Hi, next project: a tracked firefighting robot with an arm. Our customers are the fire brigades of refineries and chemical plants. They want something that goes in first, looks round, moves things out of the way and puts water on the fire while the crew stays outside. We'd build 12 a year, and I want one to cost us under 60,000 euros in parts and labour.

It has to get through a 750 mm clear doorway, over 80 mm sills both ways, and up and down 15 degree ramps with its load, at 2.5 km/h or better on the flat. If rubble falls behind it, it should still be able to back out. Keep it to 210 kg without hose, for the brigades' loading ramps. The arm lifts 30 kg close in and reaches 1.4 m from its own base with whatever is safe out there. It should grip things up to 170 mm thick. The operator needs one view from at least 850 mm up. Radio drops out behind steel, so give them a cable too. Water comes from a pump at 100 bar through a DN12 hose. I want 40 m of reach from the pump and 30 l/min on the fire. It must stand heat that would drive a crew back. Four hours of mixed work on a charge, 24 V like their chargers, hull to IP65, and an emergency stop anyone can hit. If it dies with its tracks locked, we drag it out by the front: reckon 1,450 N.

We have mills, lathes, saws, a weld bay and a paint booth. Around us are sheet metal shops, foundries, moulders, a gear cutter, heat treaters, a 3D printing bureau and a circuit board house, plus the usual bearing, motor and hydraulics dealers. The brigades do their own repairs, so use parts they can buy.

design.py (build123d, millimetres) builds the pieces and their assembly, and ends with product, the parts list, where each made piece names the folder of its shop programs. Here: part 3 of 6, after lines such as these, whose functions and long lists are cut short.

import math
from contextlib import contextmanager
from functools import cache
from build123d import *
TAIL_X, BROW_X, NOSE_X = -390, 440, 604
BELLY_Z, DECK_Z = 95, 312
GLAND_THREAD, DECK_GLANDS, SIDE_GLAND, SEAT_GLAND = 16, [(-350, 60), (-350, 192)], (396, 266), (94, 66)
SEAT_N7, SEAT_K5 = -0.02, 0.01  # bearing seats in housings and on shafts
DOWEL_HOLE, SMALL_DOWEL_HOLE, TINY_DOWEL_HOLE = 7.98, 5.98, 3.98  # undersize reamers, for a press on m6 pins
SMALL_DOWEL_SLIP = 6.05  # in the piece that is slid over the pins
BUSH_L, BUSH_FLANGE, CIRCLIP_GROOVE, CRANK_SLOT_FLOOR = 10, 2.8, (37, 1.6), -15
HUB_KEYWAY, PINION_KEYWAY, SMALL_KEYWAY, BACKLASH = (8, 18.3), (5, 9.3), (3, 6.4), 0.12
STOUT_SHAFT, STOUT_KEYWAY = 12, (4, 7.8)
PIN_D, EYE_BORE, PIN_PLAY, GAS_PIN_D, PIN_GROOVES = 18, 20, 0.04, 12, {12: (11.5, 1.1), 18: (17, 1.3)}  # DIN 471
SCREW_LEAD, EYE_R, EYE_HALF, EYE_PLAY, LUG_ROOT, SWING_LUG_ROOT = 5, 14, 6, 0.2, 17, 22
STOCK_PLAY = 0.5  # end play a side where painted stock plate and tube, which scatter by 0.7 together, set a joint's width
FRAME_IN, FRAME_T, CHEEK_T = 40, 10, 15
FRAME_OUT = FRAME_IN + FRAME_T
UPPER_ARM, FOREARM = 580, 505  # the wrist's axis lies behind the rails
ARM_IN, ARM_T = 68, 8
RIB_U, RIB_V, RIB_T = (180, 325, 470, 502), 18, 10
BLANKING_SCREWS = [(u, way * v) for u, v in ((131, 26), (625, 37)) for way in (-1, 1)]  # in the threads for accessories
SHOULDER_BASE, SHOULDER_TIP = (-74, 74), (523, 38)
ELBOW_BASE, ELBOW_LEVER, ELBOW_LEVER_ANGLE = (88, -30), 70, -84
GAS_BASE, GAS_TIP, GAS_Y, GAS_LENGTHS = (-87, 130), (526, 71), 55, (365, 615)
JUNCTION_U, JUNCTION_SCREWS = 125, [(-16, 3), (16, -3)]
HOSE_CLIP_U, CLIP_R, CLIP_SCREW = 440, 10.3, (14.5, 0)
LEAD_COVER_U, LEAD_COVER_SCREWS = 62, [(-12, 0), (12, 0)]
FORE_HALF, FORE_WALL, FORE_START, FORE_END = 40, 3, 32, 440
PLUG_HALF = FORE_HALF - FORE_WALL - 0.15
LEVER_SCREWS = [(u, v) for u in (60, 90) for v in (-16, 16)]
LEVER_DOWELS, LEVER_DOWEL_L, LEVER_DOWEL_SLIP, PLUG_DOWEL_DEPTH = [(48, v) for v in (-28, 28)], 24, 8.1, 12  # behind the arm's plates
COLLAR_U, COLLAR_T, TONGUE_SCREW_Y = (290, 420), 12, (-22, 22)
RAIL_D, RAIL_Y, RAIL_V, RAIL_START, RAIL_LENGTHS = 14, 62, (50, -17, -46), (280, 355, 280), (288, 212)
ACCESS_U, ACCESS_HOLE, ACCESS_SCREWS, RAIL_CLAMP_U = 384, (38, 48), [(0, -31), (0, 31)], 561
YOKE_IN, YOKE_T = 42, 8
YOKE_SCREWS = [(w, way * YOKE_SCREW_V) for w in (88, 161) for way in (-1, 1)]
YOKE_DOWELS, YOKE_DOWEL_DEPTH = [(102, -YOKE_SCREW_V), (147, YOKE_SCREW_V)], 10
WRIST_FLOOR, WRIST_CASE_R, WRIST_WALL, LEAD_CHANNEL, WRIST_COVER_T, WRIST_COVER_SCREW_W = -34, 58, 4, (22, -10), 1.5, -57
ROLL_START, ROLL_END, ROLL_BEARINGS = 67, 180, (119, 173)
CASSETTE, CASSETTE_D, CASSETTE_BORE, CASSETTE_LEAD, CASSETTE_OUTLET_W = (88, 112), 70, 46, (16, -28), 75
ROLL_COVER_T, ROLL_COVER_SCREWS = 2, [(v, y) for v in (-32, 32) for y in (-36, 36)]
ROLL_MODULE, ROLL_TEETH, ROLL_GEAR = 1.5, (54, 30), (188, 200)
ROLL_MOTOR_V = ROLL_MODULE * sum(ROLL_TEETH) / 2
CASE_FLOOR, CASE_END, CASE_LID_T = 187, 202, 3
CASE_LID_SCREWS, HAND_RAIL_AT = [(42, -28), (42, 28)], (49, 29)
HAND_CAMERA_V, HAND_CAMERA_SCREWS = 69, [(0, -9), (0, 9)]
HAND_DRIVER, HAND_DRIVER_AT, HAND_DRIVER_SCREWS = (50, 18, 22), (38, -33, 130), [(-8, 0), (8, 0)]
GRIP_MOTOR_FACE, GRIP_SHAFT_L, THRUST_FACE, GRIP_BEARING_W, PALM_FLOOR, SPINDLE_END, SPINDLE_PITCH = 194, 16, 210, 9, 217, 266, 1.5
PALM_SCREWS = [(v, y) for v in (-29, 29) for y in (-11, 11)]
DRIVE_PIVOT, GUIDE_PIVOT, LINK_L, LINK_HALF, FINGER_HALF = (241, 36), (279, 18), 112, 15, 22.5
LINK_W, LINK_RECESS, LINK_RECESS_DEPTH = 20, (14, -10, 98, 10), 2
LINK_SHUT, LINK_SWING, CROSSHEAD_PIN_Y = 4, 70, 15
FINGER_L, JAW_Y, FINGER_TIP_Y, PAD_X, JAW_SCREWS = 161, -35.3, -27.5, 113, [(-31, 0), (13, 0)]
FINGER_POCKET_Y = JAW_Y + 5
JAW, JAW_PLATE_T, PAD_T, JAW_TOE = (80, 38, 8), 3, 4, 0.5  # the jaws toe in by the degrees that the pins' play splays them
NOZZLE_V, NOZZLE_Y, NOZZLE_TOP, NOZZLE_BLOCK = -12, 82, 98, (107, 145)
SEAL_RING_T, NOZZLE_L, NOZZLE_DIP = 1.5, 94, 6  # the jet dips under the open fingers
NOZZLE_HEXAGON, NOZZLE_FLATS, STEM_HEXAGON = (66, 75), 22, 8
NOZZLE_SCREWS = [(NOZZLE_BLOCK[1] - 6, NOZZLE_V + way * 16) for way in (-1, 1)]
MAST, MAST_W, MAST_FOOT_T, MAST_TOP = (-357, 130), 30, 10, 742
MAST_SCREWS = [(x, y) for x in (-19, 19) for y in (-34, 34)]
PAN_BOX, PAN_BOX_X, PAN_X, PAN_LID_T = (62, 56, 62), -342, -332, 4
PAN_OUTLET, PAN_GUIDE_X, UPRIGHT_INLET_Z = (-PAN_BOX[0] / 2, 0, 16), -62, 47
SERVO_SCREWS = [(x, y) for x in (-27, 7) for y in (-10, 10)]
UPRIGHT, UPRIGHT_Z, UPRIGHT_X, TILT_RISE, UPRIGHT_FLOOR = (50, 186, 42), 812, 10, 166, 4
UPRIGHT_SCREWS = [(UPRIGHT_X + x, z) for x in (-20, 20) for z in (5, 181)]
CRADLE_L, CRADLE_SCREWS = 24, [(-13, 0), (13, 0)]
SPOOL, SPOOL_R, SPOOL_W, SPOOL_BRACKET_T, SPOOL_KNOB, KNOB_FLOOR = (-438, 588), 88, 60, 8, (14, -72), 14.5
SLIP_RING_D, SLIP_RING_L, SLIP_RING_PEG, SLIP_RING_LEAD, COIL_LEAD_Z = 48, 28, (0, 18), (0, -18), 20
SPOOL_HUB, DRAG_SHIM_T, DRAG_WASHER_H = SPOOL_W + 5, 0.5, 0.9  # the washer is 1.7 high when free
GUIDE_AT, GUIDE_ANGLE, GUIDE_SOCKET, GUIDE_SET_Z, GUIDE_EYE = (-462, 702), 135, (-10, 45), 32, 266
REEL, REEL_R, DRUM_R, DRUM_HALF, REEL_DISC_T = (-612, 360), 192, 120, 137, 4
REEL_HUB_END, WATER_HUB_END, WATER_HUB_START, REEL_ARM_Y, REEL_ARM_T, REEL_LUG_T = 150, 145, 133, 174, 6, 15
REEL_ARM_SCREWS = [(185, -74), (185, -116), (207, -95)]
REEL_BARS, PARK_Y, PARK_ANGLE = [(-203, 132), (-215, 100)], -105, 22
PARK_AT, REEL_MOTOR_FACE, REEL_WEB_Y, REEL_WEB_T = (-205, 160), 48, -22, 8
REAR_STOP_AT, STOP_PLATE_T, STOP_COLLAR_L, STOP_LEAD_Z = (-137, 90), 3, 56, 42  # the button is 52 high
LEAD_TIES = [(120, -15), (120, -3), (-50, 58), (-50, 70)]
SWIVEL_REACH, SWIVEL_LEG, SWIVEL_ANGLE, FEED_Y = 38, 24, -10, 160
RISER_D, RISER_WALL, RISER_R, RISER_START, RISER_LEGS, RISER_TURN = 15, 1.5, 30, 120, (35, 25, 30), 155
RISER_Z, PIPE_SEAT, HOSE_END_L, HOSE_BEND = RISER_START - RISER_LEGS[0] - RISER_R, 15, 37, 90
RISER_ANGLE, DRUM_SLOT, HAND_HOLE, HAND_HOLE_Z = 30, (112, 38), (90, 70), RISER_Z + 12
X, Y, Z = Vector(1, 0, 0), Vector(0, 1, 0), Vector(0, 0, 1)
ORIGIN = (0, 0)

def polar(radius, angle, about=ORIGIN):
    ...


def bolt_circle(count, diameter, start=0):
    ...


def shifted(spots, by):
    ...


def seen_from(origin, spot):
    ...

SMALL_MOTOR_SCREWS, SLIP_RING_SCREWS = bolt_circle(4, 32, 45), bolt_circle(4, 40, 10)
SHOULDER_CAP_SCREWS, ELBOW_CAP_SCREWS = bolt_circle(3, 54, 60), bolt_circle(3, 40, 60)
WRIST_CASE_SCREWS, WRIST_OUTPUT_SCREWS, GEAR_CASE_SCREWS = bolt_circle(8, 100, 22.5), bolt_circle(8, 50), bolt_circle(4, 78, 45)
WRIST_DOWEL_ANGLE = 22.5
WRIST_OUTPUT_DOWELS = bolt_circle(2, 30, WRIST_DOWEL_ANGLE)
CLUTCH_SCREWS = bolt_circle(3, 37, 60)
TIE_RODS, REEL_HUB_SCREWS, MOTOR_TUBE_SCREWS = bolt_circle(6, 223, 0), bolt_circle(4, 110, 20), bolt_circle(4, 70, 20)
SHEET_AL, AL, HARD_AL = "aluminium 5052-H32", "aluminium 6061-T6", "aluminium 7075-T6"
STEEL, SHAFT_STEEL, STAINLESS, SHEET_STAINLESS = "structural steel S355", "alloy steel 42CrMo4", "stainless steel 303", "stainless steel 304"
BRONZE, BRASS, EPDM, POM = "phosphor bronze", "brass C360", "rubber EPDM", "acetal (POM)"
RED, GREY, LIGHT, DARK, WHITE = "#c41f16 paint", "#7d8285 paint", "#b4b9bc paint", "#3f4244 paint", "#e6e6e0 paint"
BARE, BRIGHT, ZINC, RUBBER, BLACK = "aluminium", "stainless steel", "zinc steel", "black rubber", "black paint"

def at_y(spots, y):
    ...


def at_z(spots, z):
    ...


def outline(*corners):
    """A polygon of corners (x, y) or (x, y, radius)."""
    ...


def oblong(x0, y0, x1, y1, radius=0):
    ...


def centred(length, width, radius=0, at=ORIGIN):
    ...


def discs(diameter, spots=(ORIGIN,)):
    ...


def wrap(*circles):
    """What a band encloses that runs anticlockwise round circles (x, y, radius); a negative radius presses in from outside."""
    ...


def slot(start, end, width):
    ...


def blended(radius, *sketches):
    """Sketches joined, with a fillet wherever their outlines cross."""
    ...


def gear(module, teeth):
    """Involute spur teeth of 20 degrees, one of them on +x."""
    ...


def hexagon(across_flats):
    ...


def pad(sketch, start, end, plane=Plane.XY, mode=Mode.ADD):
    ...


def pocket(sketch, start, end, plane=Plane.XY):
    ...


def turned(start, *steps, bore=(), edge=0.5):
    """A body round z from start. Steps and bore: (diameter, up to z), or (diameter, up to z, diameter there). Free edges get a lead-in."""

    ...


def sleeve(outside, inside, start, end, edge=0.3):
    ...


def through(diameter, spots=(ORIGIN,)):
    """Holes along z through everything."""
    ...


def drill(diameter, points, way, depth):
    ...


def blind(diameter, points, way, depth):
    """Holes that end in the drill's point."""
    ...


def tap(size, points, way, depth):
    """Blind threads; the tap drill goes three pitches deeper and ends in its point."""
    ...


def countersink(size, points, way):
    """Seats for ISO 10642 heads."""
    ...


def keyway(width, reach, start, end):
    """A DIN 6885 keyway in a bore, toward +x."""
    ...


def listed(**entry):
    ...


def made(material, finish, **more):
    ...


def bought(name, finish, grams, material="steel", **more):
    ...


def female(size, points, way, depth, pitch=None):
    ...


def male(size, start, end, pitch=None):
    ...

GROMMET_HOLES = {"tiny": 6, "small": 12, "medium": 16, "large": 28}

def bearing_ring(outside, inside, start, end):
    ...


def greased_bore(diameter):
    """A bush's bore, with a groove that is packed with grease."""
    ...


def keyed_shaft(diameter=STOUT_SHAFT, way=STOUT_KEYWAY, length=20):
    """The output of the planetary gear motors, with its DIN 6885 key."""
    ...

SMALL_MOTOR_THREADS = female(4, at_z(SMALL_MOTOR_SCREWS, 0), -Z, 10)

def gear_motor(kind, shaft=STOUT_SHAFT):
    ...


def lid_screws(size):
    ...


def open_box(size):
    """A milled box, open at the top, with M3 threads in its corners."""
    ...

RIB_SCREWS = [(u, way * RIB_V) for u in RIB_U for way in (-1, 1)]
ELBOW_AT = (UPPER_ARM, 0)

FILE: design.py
CAP_SCREWS = SHOULDER_CAP_SCREWS + shifted(ELBOW_CAP_SCREWS, ELBOW_AT)
ELBOW_TOE = polar(ELBOW_LEVER, ELBOW_LEVER_ANGLE)
PIN_HALF, JOINT_PLAY = ARM_IN + BUSH_L, 0.06


def arm_plate(side):
    """z = 0 is the inner face."""
    u, top = GAS_TIP[0], GAS_TIP[1] + 13
    pad(outline((-50, -38, 8), (-33, -55, 8), (635, -55, 8), (650, -40, 8), (650, 28, 8), (618, 55, 8), (u + 22, 55, 6), (u + 12, top, 11),
                (u - 12, top, 11), (u - 22, 55, 6), (-33, 55, 8), (-50, 38, 8)), min(0, side * ARM_T), max(0, side * ARM_T))
    through(32)
    through(25, [ELBOW_AT])
    through(PIN_D, [SHOULDER_TIP, ELBOW_BASE])
    through(GAS_PIN_D, [GAS_TIP])
    through(6.6, RIB_SCREWS)
    through(6, BLANKING_SCREWS)
    through(4.5, CAP_SCREWS)
    countersink(4, at_z(CAP_SCREWS, 0), Z * side)


@made(AL, RED)
def make_right_arm_plate():
    with BuildPart() as part:
        arm_plate(1)
        through(4, shifted(JUNCTION_SCREWS, (JUNCTION_U, 0)) + shifted(LEAD_COVER_SCREWS, (LEAD_COVER_U, 0)))
        through(20, [(JUNCTION_U, 0)])
    return part.part


@made(AL, RED)
def make_left_arm_plate():
    with BuildPart() as part:
        arm_plate(-1)
        through(5, shifted([CLIP_SCREW], (HOSE_CLIP_U, 0)))
    return part.part


P_CLIP = "P-clip 16 mm, band 12 wide, rubber-lined steel, M5"
CLIP_W, CLIP_T, CLIP_LINER, CLIP_END = 12, 0.8, 1.5, 20.5


@bought(P_CLIP, ZINC, 6.8, ZINC)
def make_hose_clip():
    loop, bend, upper_leg = CLIP_R - CLIP_T / 2, 1.5 + CLIP_T / 2, 1.5 * CLIP_T + 0.2
    fall = math.degrees(math.asin((CLIP_R - upper_leg - bend) / (loop + bend)))
    bend_x, _ = polar(loop + bend, fall)
    with BuildPart() as part:
        with BuildLine(Plane.XZ) as path:
            Line((CLIP_END, CLIP_T / 2), (0, CLIP_T / 2))
            CenterArc((0, CLIP_R), loop, -90, -270 - fall)
            CenterArc((bend_x, upper_leg + bend), bend, 180 - fall, 90 + fall)
            Line((bend_x, upper_leg), (CLIP_END, upper_leg))
        with BuildSketch(Plane((CLIP_END, 0, CLIP_T / 2), x_dir=Y, z_dir=-X)):
            Rectangle(CLIP_W, CLIP_T)
        sweep(path=path.line)
        through(5.3, [CLIP_SCREW])
        fillet(part.edges().filter_by(Axis.Z).group_by(Axis.X)[-1], 0.4 * CLIP_W)
    return part.part


@bought(P_CLIP, RUBBER, 1.7, "rubber", flexible=True)
def make_hose_clip_liner():
    with BuildPart() as part:
        with BuildSketch(Plane.YZ) as channel:
            add(oblong(-7.2, -0.8, 7.2, CLIP_T + CLIP_LINER))
            add(centred(CLIP_W + 0.1, CLIP_T + 0.1, at=(0, CLIP_T / 2)), mode=Mode.SUBTRACT)
            add(centred(CLIP_W - 4, 1.2, at=(0, -0.5)), mode=Mode.SUBTRACT)
        extrude(amount=7)
        revolve(channel.sketch, Axis((0, 0, CLIP_R), Y), 294)
        split(bisect_by=Plane.XY)
    return part.part


RIB_CABLE_Y = 50


@made(AL, RED)
def make_arm_rib():  # x lies across the arm, y along its pins
    with BuildPart() as part:
        pad(oblong(-24, -ARM_IN, 28, ARM_IN), -RIB_T / 2, RIB_T / 2)
        through(74, [(-31.5, 0), (50.5, 0)])
        through(GROMMET_HOLES["medium"], [(0, side * RIB_CABLE_Y) for side in (-1, 1)])
        for side in (-1, 1):
            tap(6, [(way * RIB_V, side * ARM_IN, 0) for way in (-1, 1)], Y * -side, 14)
    return part.part


def joint_pin(diameter):
    with BuildPart() as part:
        turned(-PIN_HALF, (diameter - JOINT_PLAY, PIN_HALF), bore=[(0, PIN_HALF - 8), (14, PIN_HALF)])
    return part.part


@made(BRASS, "brass")
def make_magnet_holder():  # keeps the steel pin from shorting the magnet
    with BuildPart() as part:
        turned(-8, (13.92, 0), bore=[(0, -3), (6.1, 0)])
    return part.part


@made("hardened shaft steel", "chrome")
def make_shoulder_pin():
    return joint_pin(25)


@made("hardened shaft steel", "chrome")
def make_elbow_pin():
    return joint_pin(20)


@made(BRONZE, "bronze")
def make_elbow_bush():
    with BuildPart() as part:
        turned(FRAME_OUT + STOCK_PLAY - ARM_IN, (30, 0), (25.07, BUSH_L), bore=greased_bore(20))
    return part.part


SENSOR_FLOOR, SENSOR_LEAD, ELBOW_LEAD_ANGLE = 9, 6, -100


def joint_cap(diameter, height, bush, spots, lead_angle):
    with BuildPart() as part:
        turned(0, (diameter, height - 3), (diameter, height, diameter - 6), bore=[(bush + 0.3, BUSH_L - ARM_T + 0.3), (16.1, SENSOR_FLOOR), (0, height)])
        tap(4, at_z(spots, 0), Z, 9)
        drill(4, [(*polar(diameter / 2, lead_angle), SENSOR_LEAD)], -Vector(polar(1, lead_angle)), diameter / 2)
    return part.part

@made(AL, "#5f6467 paint")
def make_shoulder_cap():
    return joint_cap(70, 15, 32, SHOULDER_CAP_SCREWS, 0)


@made(AL, RED)
def make_elbow_cap():
    return joint_cap(52, 18, 25, ELBOW_CAP_SCREWS, ELBOW_LEAD_ANGLE)


@bought("potted magnetic angle sensor 16 mm, absolute, 5 V", "black plastic", 4, "PA6")
def make_angle_sensor():
    with BuildPart() as part:
        turned(SENSOR_FLOOR - 5.5, (16, SENSOR_FLOOR))
    return part.part


@listed(bought="MAGNET 6x3")
def make_sensor_magnet():  # magnetised across its diameter
    with BuildPart() as part:
        pad(discs(6), 0, 3)
    return part.part


JUNCTION_H, JUNCTION_INLET, SENSOR_INLET, STRIP_GAP = 24, (-24, -7, 11), (-24, 9, SENSOR_LEAD), 4


@made(AL, RED)
def make_junction_box():
    with BuildPart() as part:
        pad(centred(48, 38, 3), 0, JUNCTION_H)
        pocket(centred(42, 32, 6), 0, JUNCTION_H - 3)
        through(4.5, JUNCTION_SCREWS)
        drill(GROMMET_HOLES["medium"], [JUNCTION_INLET], X, 9)
        drill(GROMMET_HOLES["tiny"], [SENSOR_INLET], X, 9)
    return part.part


@bought("potted CAN servo driver IP67 on two posts, 24 V 12 A, with brake output, encoder and two angle sensor inputs, a 45 A inlet and a fused 25 A outlet", "#8a8f86 plastic", 35, "PA6")
def make_elbow_driver():
    with BuildPart() as part:
        roof = JUNCTION_H - 3
        pad(oblong(-10, -14, 18, 14, 3), STRIP_GAP, roof)
        pad(centred(32, 5), roof - 3, roof)
        pad(discs(6.8, JUNCTION_SCREWS), 0, roof)
        through(4.3, JUNCTION_SCREWS)
    return part.part


@made(SHEET_AL, "#5f6467 paint")
def make_lead_cover():
    with BuildPart() as part:
        pad(slot((-9, 0), (9, 0), 32), 0, 3)
        through(4.5, LEAD_COVER_SCREWS)
    return part.part


# They lie above the shoulder pin and pull: 121 N m of lift with the arm level, 156 N m at most
GAS_SPRING = "traction gas spring with eyes and rod guard 10/20, stroke 250, closed length 365, pulls with 500 N"
GAS_EYE_HALF = 4.8


def gas_eye(way):
    pad(slot(ORIGIN, (0, way * 20), 19), -GAS_EYE_HALF, GAS_EYE_HALF, Plane.XZ)
    drill(12.1, [(0, -GAS_EYE_HALF, 0)], Y, 2 * GAS_EYE_HALF)


@bought(GAS_SPRING, "#c9b48c paint", 300)
def make_gas_spring_tube():
    with BuildPart() as part:
        turned(28, (20, 325), bore=[(0, 34), (16, 305), (10.1, 325)])
        gas_eye(1)
    return part.part


@bought(GAS_SPRING, "#c9b48c paint", 320)
def make_gas_spring_rod():
    with BuildPart() as part:
        turned(-310, (24, -26), bore=[(20.6, -32), (0, -26)])
        turned(34 - GAS_LENGTHS[0], (15.9, 305 - GAS_LENGTHS[1]), (10, -30))
        gas_eye(-1)
    return part.part


@bought("precision shoulder screw 12 x 10, thread M10 x 10", "blackened steel", 28, threads=male(10, 0, -10))
def make_shoulder_screw():
    with BuildPart() as part:
        turned(-10, (10, 0), (11.97, 10), (18, 17))
        pocket(hexagon(6), 12, 17)
    return part.part


@made(AL, BARE)
def make_gas_spacer():
    return bearing_ring(18, 12.2, 5 - GAS_Y, GAS_Y - 5)


@made(AL, BARE)
def make_gas_collar():
    return bearing_ring(18, 12.2, GAS_Y + 5, ARM_IN)


TONGUE_SCREWS = [(COLLAR_U[1], y) for y in TONGUE_SCREW_Y]


@made(AL, RED)
def make_forearm():
    with BuildPart() as part:
        pad(centred(2 * FORE_HALF, 2 * FORE_HALF, FORE_WALL), FORE_START, FORE_END, Plane.YZ)
        pocket(centred(2 * (FORE_HALF - FORE_WALL), 2 * (FORE_HALF - FORE_WALL)), FORE_START, FORE_END, Plane.YZ)
        through(8.5, LEVER_SCREWS)
        through(DOWEL_HOLE, LEVER_DOWELS)
        drill(6.6, at_y(TONGUE_SCREWS, FORE_HALF), -Y, 2 * FORE_HALF)
        pocket(centred(*ACCESS_HOLE, 6, (ACCESS_U, 0)), 0, FORE_HALF)  # the wrist's lead is plugged here
        drill(3, at_z(shifted(ACCESS_SCREWS, (ACCESS_U, 0)), FORE_HALF), -Z, FORE_WALL)
        drill(GLAND_THREAD + 0.5, [(ACCESS_U, 0, -FORE_HALF)], Z, FORE_WALL)
    return part.part


@made(AL, BARE)
def make_forearm_plug():
    with BuildPart() as part:
        start, end = LEVER_DOWELS[0][0] - 10, LEVER_SCREWS[-1][0] + 10
        pad(centred(2 * PLUG_HALF, 2 * PLUG_HALF, 3), start, end, Plane.YZ)
        pocket(centred(60, 44, 9), start, end, Plane.YZ)
        through(8, LEVER_SCREWS)
        for side in (-1, 1):
            blind(DOWEL_HOLE, at_z(LEVER_DOWELS, side * PLUG_HALF), Z * -side, PLUG_DOWEL_DEPTH)
    return part.part


@made(AL, RED)
def make_elbow_lever():
    """Two dowels pass the elbow's torque to the forearm's wall; the screws hold the lever on them."""
    with BuildPart() as part:
        pad(wrap((0, 4, 36), (*ELBOW_TOE, 16), (96, -30, 10), (96, 30, 10)), 0, FRAME_T)
        through(20)
        through(PIN_D, [ELBOW_TOE])
        through(8.5, LEVER_SCREWS)
        through(LEVER_DOWEL_SLIP, LEVER_DOWELS)
        drill(6, [(0, 40, FRAME_T / 2)], -Y, 35)
    return part.part


RAIL_SPOTS = [(v, RAIL_Y) for v in RAIL_V]
COLLAR_HALF, COLLAR_EAR = FORE_HALF + 10, RAIL_Y + 15


def collar():
    """x lies across the forearm, y toward the rails."""
    top, bottom = RAIL_V[0] + 15, RAIL_V[-1] - 15
    pad(outline((-COLLAR_HALF, -COLLAR_HALF, 8), (COLLAR_HALF, -COLLAR_HALF, 8), (COLLAR_HALF, 36, 4), (top, 48, 6), (top, COLLAR_EAR, 6),
                (bottom, COLLAR_EAR, 6), (bottom, 48, 6), (-COLLAR_HALF, 38, 4)), -COLLAR_T / 2, COLLAR_T / 2)
    pocket(centred(2 * FORE_HALF + 0.4, 2 * FORE_HALF + 0.4, 2), -COLLAR_T / 2, COLLAR_T / 2)
    through(RAIL_D + 0.3, RAIL_SPOTS)
    drill(5, [(v, COLLAR_EAR, 0) for v in RAIL_V], -Y, 12)


@made(AL, LIGHT)
def make_rear_collar():
    with BuildPart() as part:
        collar()
        for way in (-1, 1):
            drill(6, [(way * COLLAR_HALF, 0, 0)], X * -way, 12)
    return part.part


@made(AL, LIGHT)
def make_front_collar():
    with BuildPart() as part:
        collar()
        drill(6.6, [(COLLAR_HALF, y, 0) for y in TONGUE_SCREW_Y], -X, 2 * COLLAR_HALF)
    return part.part


@made(AL, GREY)
def make_rail_clamp():  # it is open on the side where the hose end sweeps past
    with BuildPart() as part:
        pad(oblong(-14, -11, 15, 5, 2) - discs(RAIL_D + 0.3), -COLLAR_T / 2, COLLAR_T / 2)
        drill(5, [(15, 0, 0)], -X, 12)
    return part.part


def rail(length):
    with BuildPart() as part:
        pad(discs(RAIL_D), 0, length)
    return part.part


@made(AL, BARE)
def make_long_rail():
    return rail(RAIL_LENGTHS[0])


@made(AL, BARE)
def make_short_rail():
    return rail(RAIL_LENGTHS[1])


@made(SHEET_AL, LIGHT)
def make_access_cover():
    with BuildPart() as part:
        pad(centred(54, 74, 4), 0, 2)
        through(3.4, ACCESS_SCREWS)
    return part.part


# ---------------------------------------------------------------- wrist and gripper
WRIST_ROOT, WRIST_COVER_SCREWS = FORE_END - FOREARM, shifted(ACCESS_SCREWS, (WRIST_COVER_SCREW_W, 0))
NOZZLE_MIDDLE = Pos(sum(NOZZLE_BLOCK) / 2, NOZZLE_V)
NOZZLE_ON_YOKE = NOZZLE_MIDDLE * Rot(0, 0, -NOZZLE_DIP) * NOZZLE_MIDDLE.inverse()
HAND_DRIVER_SEAT = Plane(HAND_DRIVER_AT, x_dir=Z, z_dir=X)
CASSETTE_SCREW, CASSETTE_OUTLET = (0, YOKE_IN, sum(CASSETTE) / 2), (HAND_DRIVER_AT[0], CASSETTE_LEAD[1], CASSETTE_OUTLET_W)


@made(AL, BARE)
def make_wrist_housing():
    """The drive's two leads are laid into the tongue's channel before it goes into the forearm."""
    with BuildPart() as part:
        tip, (width, floor) = WRIST_ROOT - 36, LEAD_CHANNEL
        pad(blended(14, discs(2 * (WRIST_CASE_R + WRIST_WALL)), oblong(WRIST_ROOT, -FORE_HALF, 0, FORE_HALF)), -FORE_HALF, FORE_HALF)
        pad(oblong(tip, -PLUG_HALF, WRIST_ROOT, PLUG_HALF), -PLUG_HALF, PLUG_HALF)
        pocket(discs(2 * WRIST_CASE_R + 0.2), WRIST_FLOOR, FORE_HALF)
        pocket(oblong(tip, -width / 2, 0, width / 2), floor, FORE_HALF)
        pad(discs(22), WRIST_FLOOR, WRIST_FLOOR + 5)
        through(10)
        through(5.5, WRIST_CASE_SCREWS)
        countersink(5, at_z(WRIST_CASE_SCREWS, -FORE_HALF), Z)
        tap(3, at_z(WRIST_COVER_SCREWS, FORE_HALF), -Z, 8)
        for way in (-1, 1):
            tap(6, at_y(shifted(TONGUE_SCREWS, (-FOREARM, 0)), way * PLUG_HALF), Y * -way, 14)
    return part.part


@made(SHEET_AL, LIGHT)
def make_wrist_cover():
    with BuildPart() as part:
        pad(oblong(WRIST_ROOT, -37, -14, 37, 3) - discs(66), 0, WRIST_COVER_T)
        through(3.4, WRIST_COVER_SCREWS)
    return part.part


# A frameless motor of 100 x 15 gives 1.6 of its 2.4 N m through 160:1 at 65 %, in a gear set of 178 N m; 30 kg in the level hand ask 152 N m
WRIST_DRIVE = ("flat strain wave gear motor size 32, high-torque series, 160:1, 24 V 120 W, 166 N m, peak 300 N m, "
               "with output bearing, brake, absolute encoder, CAN drive and two potted leads")


@bought(WRIST_DRIVE, BARE, 2100, threads=female(5, at_z(WRIST_CASE_SCREWS, WRIST_FLOOR), Z, 12))
def make_wrist_drive():
    with BuildPart() as part:
        turned(WRIST_FLOOR, (2 * WRIST_CASE_R, 39), bore=[(23, WRIST_FLOOR + 5.5), (0, -26), (62.1, -6), (82.1, 34.1), (64.1, 39)])
        drill(5, at_z(WRIST_CASE_SCREWS, WRIST_FLOOR), Z, 12)
    return part.part


@bought(WRIST_DRIVE, "steel", 500)
def make_wrist_rotor():
    with BuildPart() as part:
        turned(-25.9, (62, -10), (14, -4), (79.9, 12))
    return part.part


@bought(WRIST_DRIVE, "steel", 550, threads=female(6, at_z(WRIST_OUTPUT_SCREWS, YOKE_IN), -Z, 11))
def make_wrist_output():
    with BuildPart() as part:
        turned(-5, (82, 34), (64, YOKE_IN), bore=[(80, 29), (0, YOKE_IN)])
        drill(6, at_z(WRIST_OUTPUT_SCREWS, YOKE_IN), -Z, 11)
        drill(SMALL_DOWEL_SLIP, at_z(WRIST_OUTPUT_DOWELS[:1], YOKE_IN), -Z, YOKE_DOWEL_DEPTH)
        ends = [polar(way * 0.5, WRIST_DOWEL_ANGLE, WRIST_OUTPUT_DOWELS[1]) for way in (-1, 1)]
        pocket(slot(*ends, SMALL_DOWEL_SLIP), YOKE_IN - YOKE_DOWEL_DEPTH, YOKE_IN)  # a radial slot takes up the scatter of the dowels' distance
    return part.part


def yoke_plate(side):
    """z = 0 is the outer face."""
    pad(outline((-38, -38, 37), (ROLL_END, -38, 3), (ROLL_END, 38, 3), (-38, 38, 37)), min(0, -side * YOKE_T), max(0, -side * YOKE_T))
    through(5.5, YOKE_SCREWS)
    countersink(5, at_z(YOKE_SCREWS, 0), Z * -side)


@made(AL, BARE)
def make_right_yoke():
    """It alone passes the wrist's torque: two dowels take it from the drive's output, and two give it to the roll housing."""
    with BuildPart() as part:
        yoke_plate(1)
        through(SMALL_DOWEL_HOLE, WRIST_OUTPUT_DOWELS + YOKE_DOWELS)
        through(6.6, WRIST_OUTPUT_SCREWS)
        countersink(6, at_z(WRIST_OUTPUT_SCREWS, 0), -Z)
        through(5, [(NOZZLE_ON_YOKE * Pos(*at)).position for at in NOZZLE_SCREWS])
    return part.part


@made(AL, BARE)
def make_left_yoke():
    with BuildPart() as part:
        yoke_plate(-1)
        through(14)
    return part.part


@bought("wrapped plain bush 12 x 14 x 8, PTFE lined", "bronze", 3, "bronze")
def make_yoke_bush():
    return bearing_ring(14.04, 12.02, 0, YOKE_T)


@made(AL, RED)
def make_roll_housing():  # z runs along the tool, x up
    with BuildPart() as part:
        pad(centred(76, 2 * YOKE_IN, 2), ROLL_START, ROLL_END)
        through(62)
        pocket(discs(65), ROLL_BEARINGS[0], ROLL_END)  # J7: the thin rings are clamped endwise
        pocket(discs(CASSETTE_D + 0.2), ROLL_START, CASSETTE[1])
        drill(4, [CASSETTE_SCREW], -Y, 9)
        drill(GROMMET_HOLES["tiny"], [CASSETTE_OUTLET], -X, 26)
        tap(3, at_z(ROLL_COVER_SCREWS, ROLL_START), Z, 7)
        tap(4, at_z(GEAR_CASE_SCREWS, ROLL_END), -Z, 10)
        tap(3, [HAND_DRIVER_SEAT.from_local_coords(at) for at in HAND_DRIVER_SCREWS], -X, 10)
        for side in (-1, 1):
            tap(5, [(v, side * YOKE_IN, w) for w, v in YOKE_SCREWS], Y * -side, 10)
        blind(SMALL_DOWEL_SLIP, [(v, YOKE_IN, w) for w, v in YOKE_DOWELS], -Y, YOKE_DOWEL_DEPTH)
    return part.part


@made(SHEET_AL, RED)
def make_roll_cover():
    with BuildPart() as part:
        pad(centred(76, 2 * YOKE_IN, 2), -ROLL_COVER_T, 0)
        through(3.4, ROLL_COVER_SCREWS)
    return part.part


CLOCK_SPRING = "sealed flat-cable cassette 46 x 70 x 24, 0.6 turn each way, 3 circuits of 10 A and 6 for signals, with keyed plugs"


@bought(CLOCK_SPRING, "black plastic", 45, "PA6")
def make_cassette_case():  # the 18 mm ribbon is coiled in it
    with BuildPart() as part:
        turned(CASSETTE[0], (CASSETTE_D, CASSETTE[1]), bore=[(60.1, CASSETTE[0] + 2.1), (CASSETTE_BORE + 4.1, CASSETTE[1] - 2.1), (60.1, CASSETTE[1])])
    return part.part


@bought(CLOCK_SPRING, "black plastic", 12, "PA6")
def make_cassette_hub():
    with BuildPart() as part:
        turned(CASSETTE[0], (60, CASSETTE[0] + 2), (CASSETTE_BORE + 4, CASSETTE[1] - 2), (60, CASSETTE[1]), bore=[(CASSETTE_BORE, CASSETTE[1])])
        pad(centred(2.4, 6, at=(CASSETTE_BORE / 2, 0)), CASSETTE[0], CASSETTE[0] + 5)  # the dog that the roll tube turns
    return part.part


@made(AL, BARE)
def make_roll_spacer():
    return bearing_ring(64.9, 60, ROLL_BEARINGS[0] + 7, ROLL_BEARINGS[1])


@made(STAINLESS, BRIGHT)
def make_roll_tube():
    with BuildPart() as part:
        groove = ROLL_BEARINGS[0]
        turned(CASSETTE[0], (CASSETTE_BORE - 0.1, groove - 6), (49, groove - 5.5, 50 + SEAT_K5), (50 + SEAT_K5, groove - 2.15), (47, groove), (50 + SEAT_K5, ROLL_END),
               (54, ROLL_GEAR[0]), bore=[(43, ROLL_GEAR[0])], edge=0)
        chamfer(part.edges().group_by(Axis.Z)[0], 0.3)
        pocket(centred(8, 6.2, at=(CASSETTE_BORE / 2, 0)), CASSETTE[0], CASSETTE[0] + 5)
        pad(gear(ROLL_MODULE, ROLL_TEETH[0]), *ROLL_GEAR)
        pocket(discs(43), ROLL_GEAR[0], GRIP_MOTOR_FACE)
        through(22.1)
        drill(4.5, at_z(SMALL_MOTOR_SCREWS, ROLL_GEAR[1]), -Z, ROLL_GEAR[1] - GRIP_MOTOR_FACE)
        countersink(4, at_z(SMALL_MOTOR_SCREWS, ROLL_GEAR[1]), -Z)
        through(5, PALM_SCREWS)
    return part.part


@made(BRONZE, "bronze")
def make_roll_pinion():
    with BuildPart() as part:
        pad(gear(ROLL_MODULE, ROLL_TEETH[1]), CASE_FLOOR + 0.4, CASE_END - 0.4)
        through(STOUT_SHAFT)
        keyway(*STOUT_KEYWAY, CASE_FLOOR, CASE_END)
    return part.part


ROLL_MOTOR_AT = (ROLL_MOTOR_V, 0)
CASE_SCREWS = GEAR_CASE_SCREWS + shifted(SMALL_MOTOR_SCREWS, ROLL_MOTOR_AT)


def gear_case_outline():
    return wrap((0, 0, 48), (*ROLL_MOTOR_AT, 29))


@made(AL, RED, threads=female(6, [(*HAND_RAIL_AT, ROLL_END)], Z, 10))
def make_gear_case():
    with BuildPart() as part:
        pad(gear_case_outline(), ROLL_END, CASE_END)
        pocket(discs(89), CASE_FLOOR, CASE_END)
        pocket(discs(51, [ROLL_MOTOR_AT]), CASE_FLOOR, CASE_END)
        through(60)
        through(22.1, [ROLL_MOTOR_AT])
        through(4.5, CASE_SCREWS)
        countersink(4, at_z(CASE_SCREWS, CASE_FLOOR), -Z)
        tap(3, at_z(CASE_LID_SCREWS, CASE_END), -Z, 6)
        tap(6, [(*HAND_RAIL_AT, ROLL_END)], Z, 10)
    return part.part


@made(SHEET_AL, BARE)
def make_gear_case_lid():
    with BuildPart() as part:
        spots = shifted(HAND_CAMERA_SCREWS, (HAND_CAMERA_V, 0))
        pad(gear_case_outline(), 0, CASE_LID_T)
        through(74)
        through(3.4, CASE_LID_SCREWS + spots)
        countersink(3, at_z(spots, 0), Z)
    return part.part


@made(AL, BARE, threads=male(6, -8.5, -2))
def make_hand_rail():
    with BuildPart() as part:
        turned(-8.5, (6, -2), (4.6, 0), (14, 82))
    return part.part


# The motors give 0.043 N m through four stages at 64 %, and 0.14 and 0.23 N m through three at 72 %
ROLL_MOTOR = "sealed brushless planetary gear motor 42 mm, 24 V 30 W, 546:1, 9 rpm, 15 N m, peak 22 N m, with brake and absolute multi-turn encoder"
GRIP_MOTOR = "sealed brushless planetary gear motor 42 mm, 24 V 105 W, 66:1, 110 rpm, 6.5 N m, peak 10 N m, with encoder"
REEL_MOTOR = "sealed brushless planetary gear motor 42 mm, 24 V 150 W, 91:1, 68 rpm, 15 N m, peak 22 N m, with brake and encoder"


@bought(ROLL_MOTOR, DARK, 760, threads=SMALL_MOTOR_THREADS)
def make_roll_motor():
    return gear_motor("roll")


@bought(ROLL_MOTOR, "steel", 22)
def make_roll_motor_shaft():
    return keyed_shaft()


@bought(GRIP_MOTOR, BLACK, 740, threads=SMALL_MOTOR_THREADS)
def make_grip_motor():
    return gear_motor("grip", 10)


@bought(GRIP_MOTOR, "steel", 22)
def make_grip_motor_shaft():
    return keyed_shaft(10, SMALL_KEYWAY, GRIP_SHAFT_L)


@bought("miniature colour camera 12 V 2 W, IP67", LIGHT, 70, "aluminium", threads=female(3, at_z(HAND_CAMERA_SCREWS, 0), Z, 7))
def make_hand_camera():
    with BuildPart() as part:
        pad(centred(30, 30, 5), 0, 22)
        turned(22, (22, 28), bore=[(0, 25), (17, 28)], edge=0)
        drill(3, at_z(HAND_CAMERA_SCREWS, 0), Z, 7)
    return part.part


@bought("potted two-axis CAN servo driver IP67, 24 V 2 x 8 A, with brake output, encoder inputs and camera feed-through", BARE, 45, "aluminium")
def make_hand_driver():
    with BuildPart() as part:
        pad(centred(*HAND_DRIVER[:2], 3), 0, HAND_DRIVER[2])
        through(3.4, HAND_DRIVER_SCREWS)
    return part.part


@made(STAINLESS, BRIGHT, threads=male(10, PALM_FLOOR + 1, SPINDLE_END))
def make_grip_spindle():
    with BuildPart() as part:
        end = GRIP_MOTOR_FACE + GRIP_SHAFT_L
        turned(GRIP_MOTOR_FACE + 3, (21, THRUST_FACE - GRIP_BEARING_W), (14.98, PALM_FLOOR - 2), (10, SPINDLE_END), bore=[(10, end + 0.5), (0, SPINDLE_END)], edge=0.3)
        pocket(slot((0, GRIP_MOTOR_FACE), (0, end - 1), 3.05), 3, 11, Plane.YZ)
    return part.part


B51102 = "stainless thrust ball bearing 51102 15 x 28 x 9, greased"


@bought(B51102, BRIGHT, 14, "stainless steel 420")
def make_bearing_51102_shaft_washer():  # with the balls and their cage
    with BuildPart() as part:
        turned(-GRIP_BEARING_W, (28, -6.2), (27, -2.8), bore=[(15, -6.2), (16, -2.8)], edge=0.3)
    return part.part


@bought(B51102, BRIGHT, 9, "stainless steel 420")
def make_bearing_51102_housing_washer():
    return bearing_ring(28, 16, -2.8, 0)


PALM_PINS = [(w, side * y) for w, y in (DRIVE_PIVOT, GUIDE_PIVOT) for side in (-1, 1)]
FORK_HALF = LINK_HALF + 0.2


@made(HARD_AL, BARE)
def make_palm():  # x runs along the tool, z up
    with BuildPart() as part:
        knuckle, nose = DRIVE_PIVOT[0] + 11, GUIDE_PIVOT[0] + 12
        pad(outline((THRUST_FACE, -47), (knuckle, -47, 10), (nose, -24, 8), (nose, 24, 8), (knuckle, 47, 10), (THRUST_FACE, 47)), -FINGER_HALF, FINGER_HALF)
        pocket(oblong(PALM_FLOOR, -50, nose + 4, 50), -FORK_HALF, FORK_HALF)
        pad(discs(73), ROLL_GEAR[1], PALM_FLOOR, Plane.YZ)
        pad(blended(11, discs(73), centred(94, 2 * FINGER_HALF)), THRUST_FACE, PALM_FLOOR, Plane.YZ)
        through(DOWEL_HOLE, PALM_PINS)
        drill(15.5, [(PALM_FLOOR, 0, 0)], -X, 20)
        drill(29, [(ROLL_GEAR[1], 0, 0)], X, THRUST_FACE - ROLL_GEAR[1])
        drill(5.5, [(ROLL_GEAR[1], y, v) for v, y in PALM_SCREWS], X, PALM_FLOOR - ROLL_GEAR[1])
    return part.part


@made(BRONZE, "bronze", threads=female(10, [(8, 0, 0)], -X, 16))
def make_crosshead():
    with BuildPart() as part:
        pad(centred(44, 2 * LINK_HALF + 0.2), -8, 8, Plane.YZ)
        for side in (-1, 1):
            pocket(centred(20, 20, at=(0, side * 17.3)), -8.2, 8.2)
        through(SMALL_DOWEL_HOLE, [(0, side * CROSSHEAD_PIN_Y) for side in (-1, 1)])
        drill(10, [(8, 0, 0)], -X, 16)
    return part.part


LEVER_ANGLE = -90 - LINK_SHUT - LINK_SWING / 2


@made(HARD_AL, BARE)
def make_drive_link():
    with BuildPart() as part:
        bar, lever = slot(ORIGIN, (LINK_L, 0), LINK_W), Rot(0, 0, LEVER_ANGLE)
        pad(bar, -LINK_HALF, LINK_HALF)
        pad(blended(6, bar, lever * oblong(0, -8, 27.5, 8, 2)), -8, 8)
        pocket(lever * slot((20.5, 0), (35, 0), 6.1), -8, 8)
        pocket(oblong(*LINK_RECESS, 3.5), -LINK_W / 2, LINK_RECESS_DEPTH - LINK_W / 2, Plane.XZ)
        through(8.05, [ORIGIN, (LINK_L, 0)])
    return part.part


@made(HARD_AL, BARE)
def make_guide_link():
    with BuildPart() as part:
        pad(slot(ORIGIN, (LINK_L, 0), 16), -LINK_HALF, LINK_HALF)
        through(8.05, [ORIGIN, (LINK_L, 0)])
    return part.part


FINGER_PINS = [ORIGIN, seen_from(DRIVE_PIVOT, GUIDE_PIVOT)]


@made(HARD_AL, BARE)
def make_finger():
    with BuildPart() as part:
        pad(outline((-11, 11, 9), (-11, -8, 8), (30, -29, 10), (70, JAW_Y), (FINGER_L, JAW_Y), (FINGER_L, FINGER_TIP_Y), (55, 11, 20)), -FINGER_HALF, FINGER_HALF)
        pad(outline((-20, -FINGER_HALF), (FINGER_L, -FINGER_HALF, 15), (FINGER_L, FINGER_HALF, 15), (-20, FINGER_HALF)), -20, 50, Plane.XZ, Mode.INTERSECT)
        pocket(outline((-20, -FORK_HALF), (54, -FORK_HALF, 6.5), (54, FORK_HALF, 6.5), (-20, FORK_HALF)), -20, 50, Plane.XZ)
        pocket(oblong(68, -13, 148, 13, 6.5), -20, -FINGER_POCKET_Y, Plane.XZ)
        through(DOWEL_HOLE, [Vector(at).rotate(Axis.Z, JAW_TOE) for at in FINGER_PINS])
        drill(3.4, at_y(shifted(JAW_SCREWS, (PAD_X, 0)), JAW_Y), Y, FINGER_POCKET_Y - JAW_Y)
    return part.part


@made(SHEET_STAINLESS, BRIGHT)
def make_jaw_plate():
    with BuildPart() as part:
        pad(centred(*JAW), 0, JAW_PLATE_T)
        through(3, JAW_SCREWS)
    return part.part


@made(EPDM, RUBBER)
def make_jaw_pad():
    with BuildPart() as part:
        pad(centred(*JAW), 0, PAD_T)
    return part.part


@made(BRASS, "#cdbf9c brass", threads=female(16, [(NOZZLE_BLOCK[1], NOZZLE_V, NOZZLE_Y)], -X, NOZZLE_BLOCK[1] - NOZZLE_BLOCK[0]))
def make_nozzle_block():
    with BuildPart() as part:
        pad(oblong(NOZZLE_V - 25, YOKE_IN + YOKE_T, NOZZLE_V + 25, NOZZLE_TOP, 4), *NOZZLE_BLOCK, Plane.YZ)
        drill(16, [(NOZZLE_BLOCK[1], NOZZLE_V, NOZZLE_Y)], -X, NOZZLE_BLOCK[1] - NOZZLE_BLOCK[0])
        through(5.5, NOZZLE_SCREWS)
    return part.part


@made(BRASS, "brass", threads=male(16, -14, -3))
def make_nozzle():
    with BuildPart() as part:
        turned(-14, (16, -3), (13.6, 0), (20, NOZZLE_HEXAGON[0]), (25, NOZZLE_HEXAGON[1]), (16, 86), (16, NOZZLE_L, 10), bore=[(9, 80), (3, NOZZLE_L)])
        sleeve(9, 3, 80, 81, edge=0)  # a sharp orifice
        pocket(discs(30) - hexagon(NOZZLE_FLATS), *NOZZLE_HEXAGON)
    return part.part


@made(POM, "#26282b plastic")
def make_nozzle_sleeve():
    with BuildPart() as part:
        end = NOZZLE_HEXAGON[0] - 0.4  # the copper ring takes the nozzle's whole pull
        turned(-SEAL_RING_T, (50, 60), (50, end, 42), bore=[(20.2, end)])
    return part.part


# ---------------------------------------------------------------- mast and cable spool
@made(AL, RED)
def make_mast_foot():
    with BuildPart() as part:
        pad(centred(58, 90, 8), 0, MAST_FOOT_T)
        through(6.6, MAST_SCREWS)
        through(20)
    return part.part


@made(AL, RED)
def make_mast_tube():
    with BuildPart() as part:
        length = MAST_TOP - DECK_Z - MAST_FOOT_T
        pad(centred(MAST_W, MAST_W, 3), 0, length)
        pocket(centred(MAST_W - 6, MAST_W - 6), 0, length)
        drill(3, [(-MAST_W / 2, 0, 10)], X, 4)  # drain
    return part.part


@made(AL, RED)
def make_mast_boss():  # it and the spool bracket are welded on
    with BuildPart() as part:
        pad(centred(24, 52, 3), 0, MAST_FOOT_T)
        through(6)
    return part.part


@made(AL, RED)
def make_pan_box():
    with BuildPart() as part:
        open_box(PAN_BOX)
        through(18, [(MAST[0] - PAN_BOX_X, 0)])
        drill(GROMMET_HOLES["small"], [PAN_OUTLET], X, 5)
    return part.part


@made(AL, RED)
def make_pan_lid():
    with BuildPart() as part:
        axis = (PAN_X - PAN_BOX_X, 0)
        pad(oblong(-80, -PAN_BOX[1] / 2, PAN_BOX[0] / 2, PAN_BOX[1] / 2, 4), 0, PAN_LID_T)
        through(3.4, lid_screws(PAN_BOX) + shifted(SERVO_SCREWS, axis))
        through(GROMMET_HOLES["small"], [(PAN_GUIDE_X, 0)])
        journal_top = UPRIGHT_Z + 2 * EYE_HALF - 0.1 - MAST_TOP - PAN_BOX[2]
        pad(discs(PIN_D - 0.06, [axis]), PAN_LID_T, journal_top)  # it takes knocks off the servo's shaft
        through(8.5, [axis])
    return part.part


CAMERA_SERVO = "sealed servo actuator 24 V 10 W, 3 N m, peak 5 N m, self-locking, with absolute encoder"


@bought(CAMERA_SERVO, BLACK, 110, "aluminium", threads=female(3, at_z(SERVO_SCREWS, 0), -Z, 8))
def make_camera_servo():
    with BuildPart() as part:
        pad(oblong(-32, -14, 12, 14, 5), -34, 0)
        drill(8.1, [(0, 0, 0)], -Z, 12.2)
        drill(3, at_z(SERVO_SCREWS, 0), -Z, 8)
    return part.part


@bought(CAMERA_SERVO, "steel", 12)
def make_camera_servo_shaft():
    with BuildPart() as part:
        turned(-12, (8, 30))
        pocket(oblong(3, -4, 5, 4), 8, 30)
    return part.part


UPRIGHT_SET_Z = 18


@made(AL, "#cfd1cf paint")
def make_tilt_housing():  # y runs up the pan axis, z toward the cover
    with BuildPart() as part:
        width, height, depth = UPRIGHT
        left, right = UPRIGHT_X - width / 2, UPRIGHT_X + width / 2
        pad(oblong(left, 0, right, height, 5), -depth / 2, depth / 2)
        pocket(oblong(left + 4, 25, right - 4, height - 4, 13), UPRIGHT_FLOOR - depth / 2, depth / 2)
        through(10, [(UPRIGHT_X, TILT_RISE)])
        through(3.4, [(UPRIGHT_X - y, TILT_RISE + x) for x, y in SERVO_SCREWS])
        tap(3, at_z(UPRIGHT_SCREWS, depth / 2), -Z, 8)
        drill(8, [(0, 0, 0)], Y, 31)
        drill(EYE_BORE, [(0, 0, 0)], Y, 2 * EYE_HALF)
        drill(5, [(left, UPRIGHT_SET_Z, 0)], X, -left)
        drill(GROMMET_HOLES["small"], [(left, UPRIGHT_INLET_Z, 0)], X, 5)
    return part.part


@made(SHEET_AL, "#cfd1cf paint")
def make_tilt_cover():
    with BuildPart() as part:
        pad(centred(*UPRIGHT[:2], 5, (UPRIGHT_X, UPRIGHT[1] / 2)), 0, 2)
        through(3.4, UPRIGHT_SCREWS)
    return part.part


@made(AL, BARE)
def make_camera_hub():
    with BuildPart() as part:
        sleeve(40, 8, 0, CRADLE_L)
        through(4.5, CRADLE_SCREWS)
        countersink(4, at_z(CRADLE_SCREWS, 0), Z)
        drill(5, [(0, 20, CRADLE_L / 2)], -Y, 20)
    return part.part


@bought("colour camera 12 V 4 W in IP66 housing with sun shield", WHITE, 600, "aluminium", threads=female(4, at_z(CRADLE_SCREWS, 0), Z, 9))
def make_mast_camera():  # it looks along -x
    with BuildPart() as part:
        pad(oblong(-16, 0, 26, 50, 7), -66, 96, Plane.YZ)
        pad(outline((-72, 4), (100, 4), (100, 31, 3), (-100, 31), (-94, 16)), 1, 53)
        pocket(oblong(0, 4, 28, 50), -102, -66, Plane.YZ)
        pocket(discs(30, [(5, 25)]), -66, -62, Plane.YZ)
        drill(4, at_z(CRADLE_SCREWS, 0), Z, 9)
    return part.part


GUIDE_FROM_SPOOL = seen_from(SPOOL, GUIDE_AT)


@made(AL, RED)
def make_spool_bracket():
    with BuildPart() as part:
        reach = MAST[0] - SPOOL[0] + 26
        pad(blended(8, oblong(-22, -26, reach, 26, 6), slot((44, 0), (44, 45), 24), slot((44, 45), GUIDE_FROM_SPOOL, 24)), 0, SPOOL_BRACKET_T)
        through(12.2)
        through(GROMMET_HOLES["tiny"], [SLIP_RING_PEG, SLIP_RING_LEAD])
    return part.part

@made(AL, RED)
def make_cable_spool():
    with BuildPart() as part:
        turned(0, (60, 3), (2 * SPOOL_R, 9), (90, SPOOL_W - 6), (2 * SPOOL_R, SPOOL_W), (126, SPOOL_W + 1.5), (50, SPOOL_HUB),
               bore=[(SLIP_RING_D, SLIP_RING_L), (18, SPOOL_HUB)])
        through(4.5, SLIP_RING_SCREWS)
        drill(5, [(*SPOOL_KNOB, SPOOL_W)], -Z, 6)
        drill(6, [(45, 0, COIL_LEAD_Z)], -X, 24)
    return part.part


@bought("wrapped plain bush 16 x 18 x 25, PTFE lined", "bronze", 10, "bronze")
def make_spool_bush():
    return bearing_ring(18.06, 16.02, 0, 25)


SLIP_RING = "sealed through-bore slip ring 16 x 48 x 28, 2 circuits, 2 A"


@bought(SLIP_RING, "black plastic", 25, "PA6")
def make_slip_ring_stator():
    with BuildPart() as part:
        turned(0, (SLIP_RING_D - 2, 3), (26, SLIP_RING_L - 2), bore=[(16, SLIP_RING_L - 2)])
        pad(discs(5.9, [SLIP_RING_PEG]), -6, 0)
    return part.part


@bought(SLIP_RING, BLACK, 70, "aluminium", threads=female(4, at_z(SLIP_RING_SCREWS, SLIP_RING_L), -Z, 10))
def make_slip_ring_rotor():
    with BuildPart() as part:
        turned(3.1, (SLIP_RING_D - 0.1, SLIP_RING_L), bore=[(26.1, SLIP_RING_L - 1.9), (17, SLIP_RING_L)])
        drill(4, at_z(SLIP_RING_SCREWS, SLIP_RING_L), -Z, 10)
    return part.part


@made(STAINLESS, BRIGHT, threads=male(12, -22, -3))
def make_spool_axle():
    with BuildPart() as part:
        turned(-22, (12, -3), (9.4, 0), (15.92, SPOOL_HUB + DRAG_SHIM_T + DRAG_WASHER_H), (30, SPOOL_HUB + 7))
        pocket(centred(40, 3), SPOOL_HUB + 4.5, SPOOL_HUB + 7)
    return part.part


@bought("wave spring washer 17 x 24 x 0.25, for 17 mm shaft, 30 N", "blackened spring steel", 0.43, "spring steel", flexible=True)
def make_drag_washer():  # the cable pays out at about 3 N
    thickness = 0.25
    wave = (DRAG_WASHER_H - thickness) / 2
    rims = [Edge.make_spline([(*polar(radius, angle), wave + polar(wave, 3 * angle)[0]) for angle in range(0, 360, 10)], periodic=True) for radius in (8.6, 12)]
    with BuildPart() as part:
        extrude(Face.make_surface_from_curves(*rims), amount=thickness, dir=Z)
    return part.part


@bought("shim ring DIN 988 17 x 24 x 0.5", "steel", 0.9)
def make_drag_shim():
    return bearing_ring(24, 17, 0, DRAG_SHIM_T)


@made(AL, BARE)
def make_spool_knob():
    with BuildPart() as part:
        turned(0, (13, 10, 18), (18, 26), bore=[(5.5, KNOB_FLOOR), (10, 26)])
    return part.part


@bought("control cable 2 mm, 100 m coil", RUBBER, 500, "rubber")
def make_control_cable_coil():
    return bearing_ring(164, 90, 9.5, SPOOL_W - 6.5)


@made(AL, RED)
def make_guide_block():
    with BuildPart() as part:
        pad(centred(25, 25), *GUIDE_SOCKET)
        through(13.1)
        drill(5, [(0, 12.5, GUIDE_SET_Z)], -Y, 8)
    return part.part


@made(HARD_AL, "#e3d9b8 paint")
def make_guide_rod():
    with BuildPart() as part:
        pad(discs(13), GUIDE_SOCKET[0], GUIDE_EYE + 9)
        drill(GROMMET_HOLES["tiny"], [(0, 7, GUIDE_EYE)], -Y, 14)
    return part.part


# ---------------------------------------------------------------- hose reel; z runs outward from its middle
DISC_FACE, SWIVEL_FACE = DRUM_HALF + REEL_DISC_T, REEL_ARM_Y + BUSH_L + 1


@made(AL, RED)
def make_reel_lug():
    with BuildPart() as part:
        wall = TAIL_X - REEL[0]
        pad(outline((wall - 52, -132, 8), (wall, -132), (wall, -58), (wall - 52, -58, 8)), 0, REEL_LUG_T)
        through(8, REEL_ARM_SCREWS)
    return part.part


def reel_arm():
    pad(outline((-212, 152, 8), (-234, 92, 8), (76, -113, 20), (216, -140, 4), (216, -32, 4)), 0, REEL_ARM_T)
    through(9, REEL_ARM_SCREWS)
    through(6.6, REEL_BARS)


@made(AL, RED)
def make_right_reel_arm():
    with BuildPart() as part:
        reel_arm()
        through(32)
        pocket(Rot(0, 0, SWIVEL_ANGLE) * centred(SWIVEL_LEG + 0.6, SWIVEL_LEG + 0.6, 2, (SWIVEL_REACH, 0)), 0, REEL_ARM_T)
        through(4, LEAD_TIES)  # steel ties hold the rear stop button's lead
    return part.part


@made(AL, RED)
def make_left_reel_arm():
    with BuildPart() as part:
        reel_arm()
        through(54.3)
        through(5, [(-x, z) for x, z in MOTOR_TUBE_SCREWS])
    return part.part


@made(AL, RED)
def make_stop_collar():  # a length of the forearm's tube, deeper than the button is high
    with BuildPart() as part:
        pad(centred(2 * FORE_HALF, 2 * FORE_HALF, FORE_WALL), 0, STOP_COLLAR_L)
        pocket(centred(2 * (FORE_HALF - FORE_WALL), 2 * (FORE_HALF - FORE_WALL)), 0, STOP_COLLAR_L)
    return part.part


@made(SHEET_AL, RED)
def make_stop_plate():
    with BuildPart() as part:
        pad(centred(2 * FORE_HALF, 2 * FORE_HALF, FORE_WALL), -STOP_PLATE_T, 0)
        through(22.3)
    return part.part


@made(SHEET_AL, RED)
def make_reel_disc():
    with BuildPart() as part:
        pad(discs(2 * REEL_R), DRUM_HALF, DISC_FACE)
        through(72.3)
        through(6.6, TIE_RODS)
        through(4, REEL_HUB_SCREWS)
    return part.part


@made(SHEET_AL, RED)
def make_reel_drum():
    """The hose goes in by the slot with its swaged end, 31.2 over corners. Fingers and spanners reach its nut by the hand hole."""
    with BuildPart() as part:
        sleeve(2 * DRUM_R, 2 * DRUM_R - 4, -DRUM_HALF, DRUM_HALF, edge=0)
        pocket(centred(*DRUM_SLOT, 7, (0, RISER_Z)), -DRUM_R, 0, Plane.XZ)
        pocket(centred(*HAND_HOLE, 7, (0, HAND_HOLE_Z)), 0, DRUM_R, Plane.YZ.rotated((0, 0, RISER_ANGLE)))
    return part.part


@made(AL, RED)
def make_reel_web():
    with BuildPart() as part:
        pad(discs(2 * DRUM_R - 4.4), 0, REEL_WEB_T)
        through(16, bolt_circle(len(TIE_RODS), 226))
        through(48, bolt_circle(6, 140, 30))
        through(21.2)
        through(5.5, CLUTCH_SCREWS)
    return part.part


@bought("friction torque limiter 58 mm with Oldham coupling for 1.5 mm offset, slips at 22 N m, keyed bore 12", ZINC, 600, threads=female(5, at_z(CLUTCH_SCREWS, 0), Z, 10))
def make_reel_clutch():  # a snagged hose turns the reel against the motor's brake at 170 N or less
    with BuildPart() as part:
        turned(-4, (21, 0), (58, 50), (21, 59), bore=[(0, 41), (STOUT_SHAFT, 59)])
        keyway(*STOUT_KEYWAY, 41, 59)
        drill(5, at_z(CLUTCH_SCREWS, 0), Z, 10)
    return part.part


RISER_WAY = Vector(*polar(1, 90 - RISER_TURN))
RISER_BEND = RISER_WAY * (RISER_R + RISER_LEGS[1]) + Z.cross(RISER_WAY) * RISER_R + Z * RISER_Z
RISER_END = RISER_BEND + Vector(RISER_R, RISER_LEGS[2])
RISER_IN_DRUM = Rot(0, 0, RISER_ANGLE)


@made("stainless steel 316", BRIGHT)
def make_riser_pipe():  # it turns the water from the axle into the way that the hose is wound
    with BuildPart() as part:
        with BuildLine() as path:
            down = Line(Z * RISER_START, Z * (RISER_Z + RISER_R))
            knee = TangentArc(down @ 1, RISER_WAY * RISER_R + Z * RISER_Z, tangent=-Z)
            out = Line(knee @ 1, knee @ 1 + RISER_WAY * RISER_LEGS[1])
            neck = TangentArc(out @ 1, RISER_BEND + X * RISER_R, tangent=RISER_WAY)
            Line(neck @ 1, RISER_END)
        with BuildSketch(Plane.XY.offset(RISER_START)):
            Circle(RISER_D / 2)
            Circle(RISER_D / 2 - RISER_WALL, mode=Mode.SUBTRACT)
        sweep(path=path.line)
    return part.part


@bought("cutting ring stud union ISO 8434-1 15L, sealed stud M16 x 1.5", BRIGHT, 95, "stainless steel 316", threads=male(16, 0, -11))
def make_riser_union():
    floor = WATER_HUB_START - RISER_START
    with BuildPart() as part:
        turned(-11, (16, 0), (22, floor + PIPE_SEAT))
        pad(hexagon(24), 0, 8)
        pad(hexagon(27), floor - 2, floor + PIPE_SEAT)
        through(10)
        drill(RISER_D, [(0, 0, floor)], Z, PIPE_SEAT)
    return part.part


@bought("swaged hose end DN12 with cutting ring and nut ISO 8434-1 15L, 100 bar", BRIGHT, 130, "stainless steel 316")
def make_riser_hose_end():
    with BuildPart() as part:
        turned(-PIPE_SEAT, (22, 10), (25, HOSE_END_L))
        pad(hexagon(27), -PIPE_SEAT, 2)
        through(10)
        drill(RISER_D, [(0, 0, 0)], -Z, PIPE_SEAT)
    return part.part


def tapped_rod(diameter, half):
    with BuildPart() as part:
        pad(discs(diameter), -half, half)
        for way in (-1, 1):
            tap(6, [(0, 0, way * half)], Z * -way, 14)
    return part.part


@made(AL, BARE)
def make_tie_rod():
    return tapped_rod(12, DRUM_HALF)


@made(AL, RED)
def make_reel_bar():
    return tapped_rod(16, REEL_ARM_Y)


@made(AL, BARE, threads=female(16, [(0, 0, WATER_HUB_START)], Z, 14) + female(16, [(0, 0, SWIVEL_FACE)], -Z, 14))
def make_water_hub():
    with BuildPart() as part:
        end = SWIVEL_FACE
        turned(WATER_HUB_START, (26, DRUM_HALF), (72, DISC_FACE), (132, WATER_HUB_END), (44, REEL_ARM_Y - 3), (24.95, end),
               bore=[(16, WATER_HUB_START + 14), (14.5, end - 14), (16, end)])
        through(4.5, REEL_HUB_SCREWS)
        countersink(4, at_z(REEL_HUB_SCREWS, WATER_HUB_END), -Z)
    return part.part


@made(AL, BARE)
def make_bearing_hub():
    with BuildPart() as part:
        turned(DRUM_HALF, (72, DISC_FACE), (132, REEL_HUB_END), bore=[(60, REEL_HUB_END - 7), (65 + SEAT_N7, REEL_HUB_END)])
        through(4.5, REEL_HUB_SCREWS)
    return part.part


REEL_ARM_FACE = REEL_ARM_Y + REEL_ARM_T


@made(AL, BARE)
def make_reel_motor_tube():
    with BuildPart() as part:
        turned(REEL_MOTOR_FACE - 6, (49, REEL_HUB_END - 9), (50 + SEAT_K5, REEL_HUB_END), (54, REEL_ARM_FACE), (84, REEL_ARM_FACE + 6),
               bore=[(0, REEL_MOTOR_FACE), (43, REEL_ARM_FACE + 6)])
        through(22.1)
        through(4.5, SMALL_MOTOR_SCREWS)
        through(5.5, MOTOR_TUBE_SCREWS)
    return part.part


@bought(REEL_MOTOR, BLACK, 980, threads=SMALL_MOTOR_THREADS)
def make_reel_motor():
    return gear_motor("reel")


@bought(REEL_MOTOR, "steel", 22)
def make_reel_motor_shaft():
    return keyed_shaft()


SWIVEL = "water swivel with sealed hexagon stud M16 x 1.5 (ISO 9974-2) and offset outlet M16 x 1.5, DN10, 100 bar"
SWIVEL_OUTLET = (SWIVEL_REACH + SWIVEL_LEG / 2, 0, FEED_Y - SWIVEL_FACE)


@bought(SWIVEL, BRIGHT, 40, "stainless steel 316", threads=male(16, -11, 0))
def make_swivel_stem():
    with BuildPart() as part:
        turned(-11, (16, 0), (15, STEM_HEXAGON + 5), (19, STEM_HEXAGON + 8), edge=0)
        pad(hexagon(22), 0, STEM_HEXAGON)
        through(10)
    return part.part
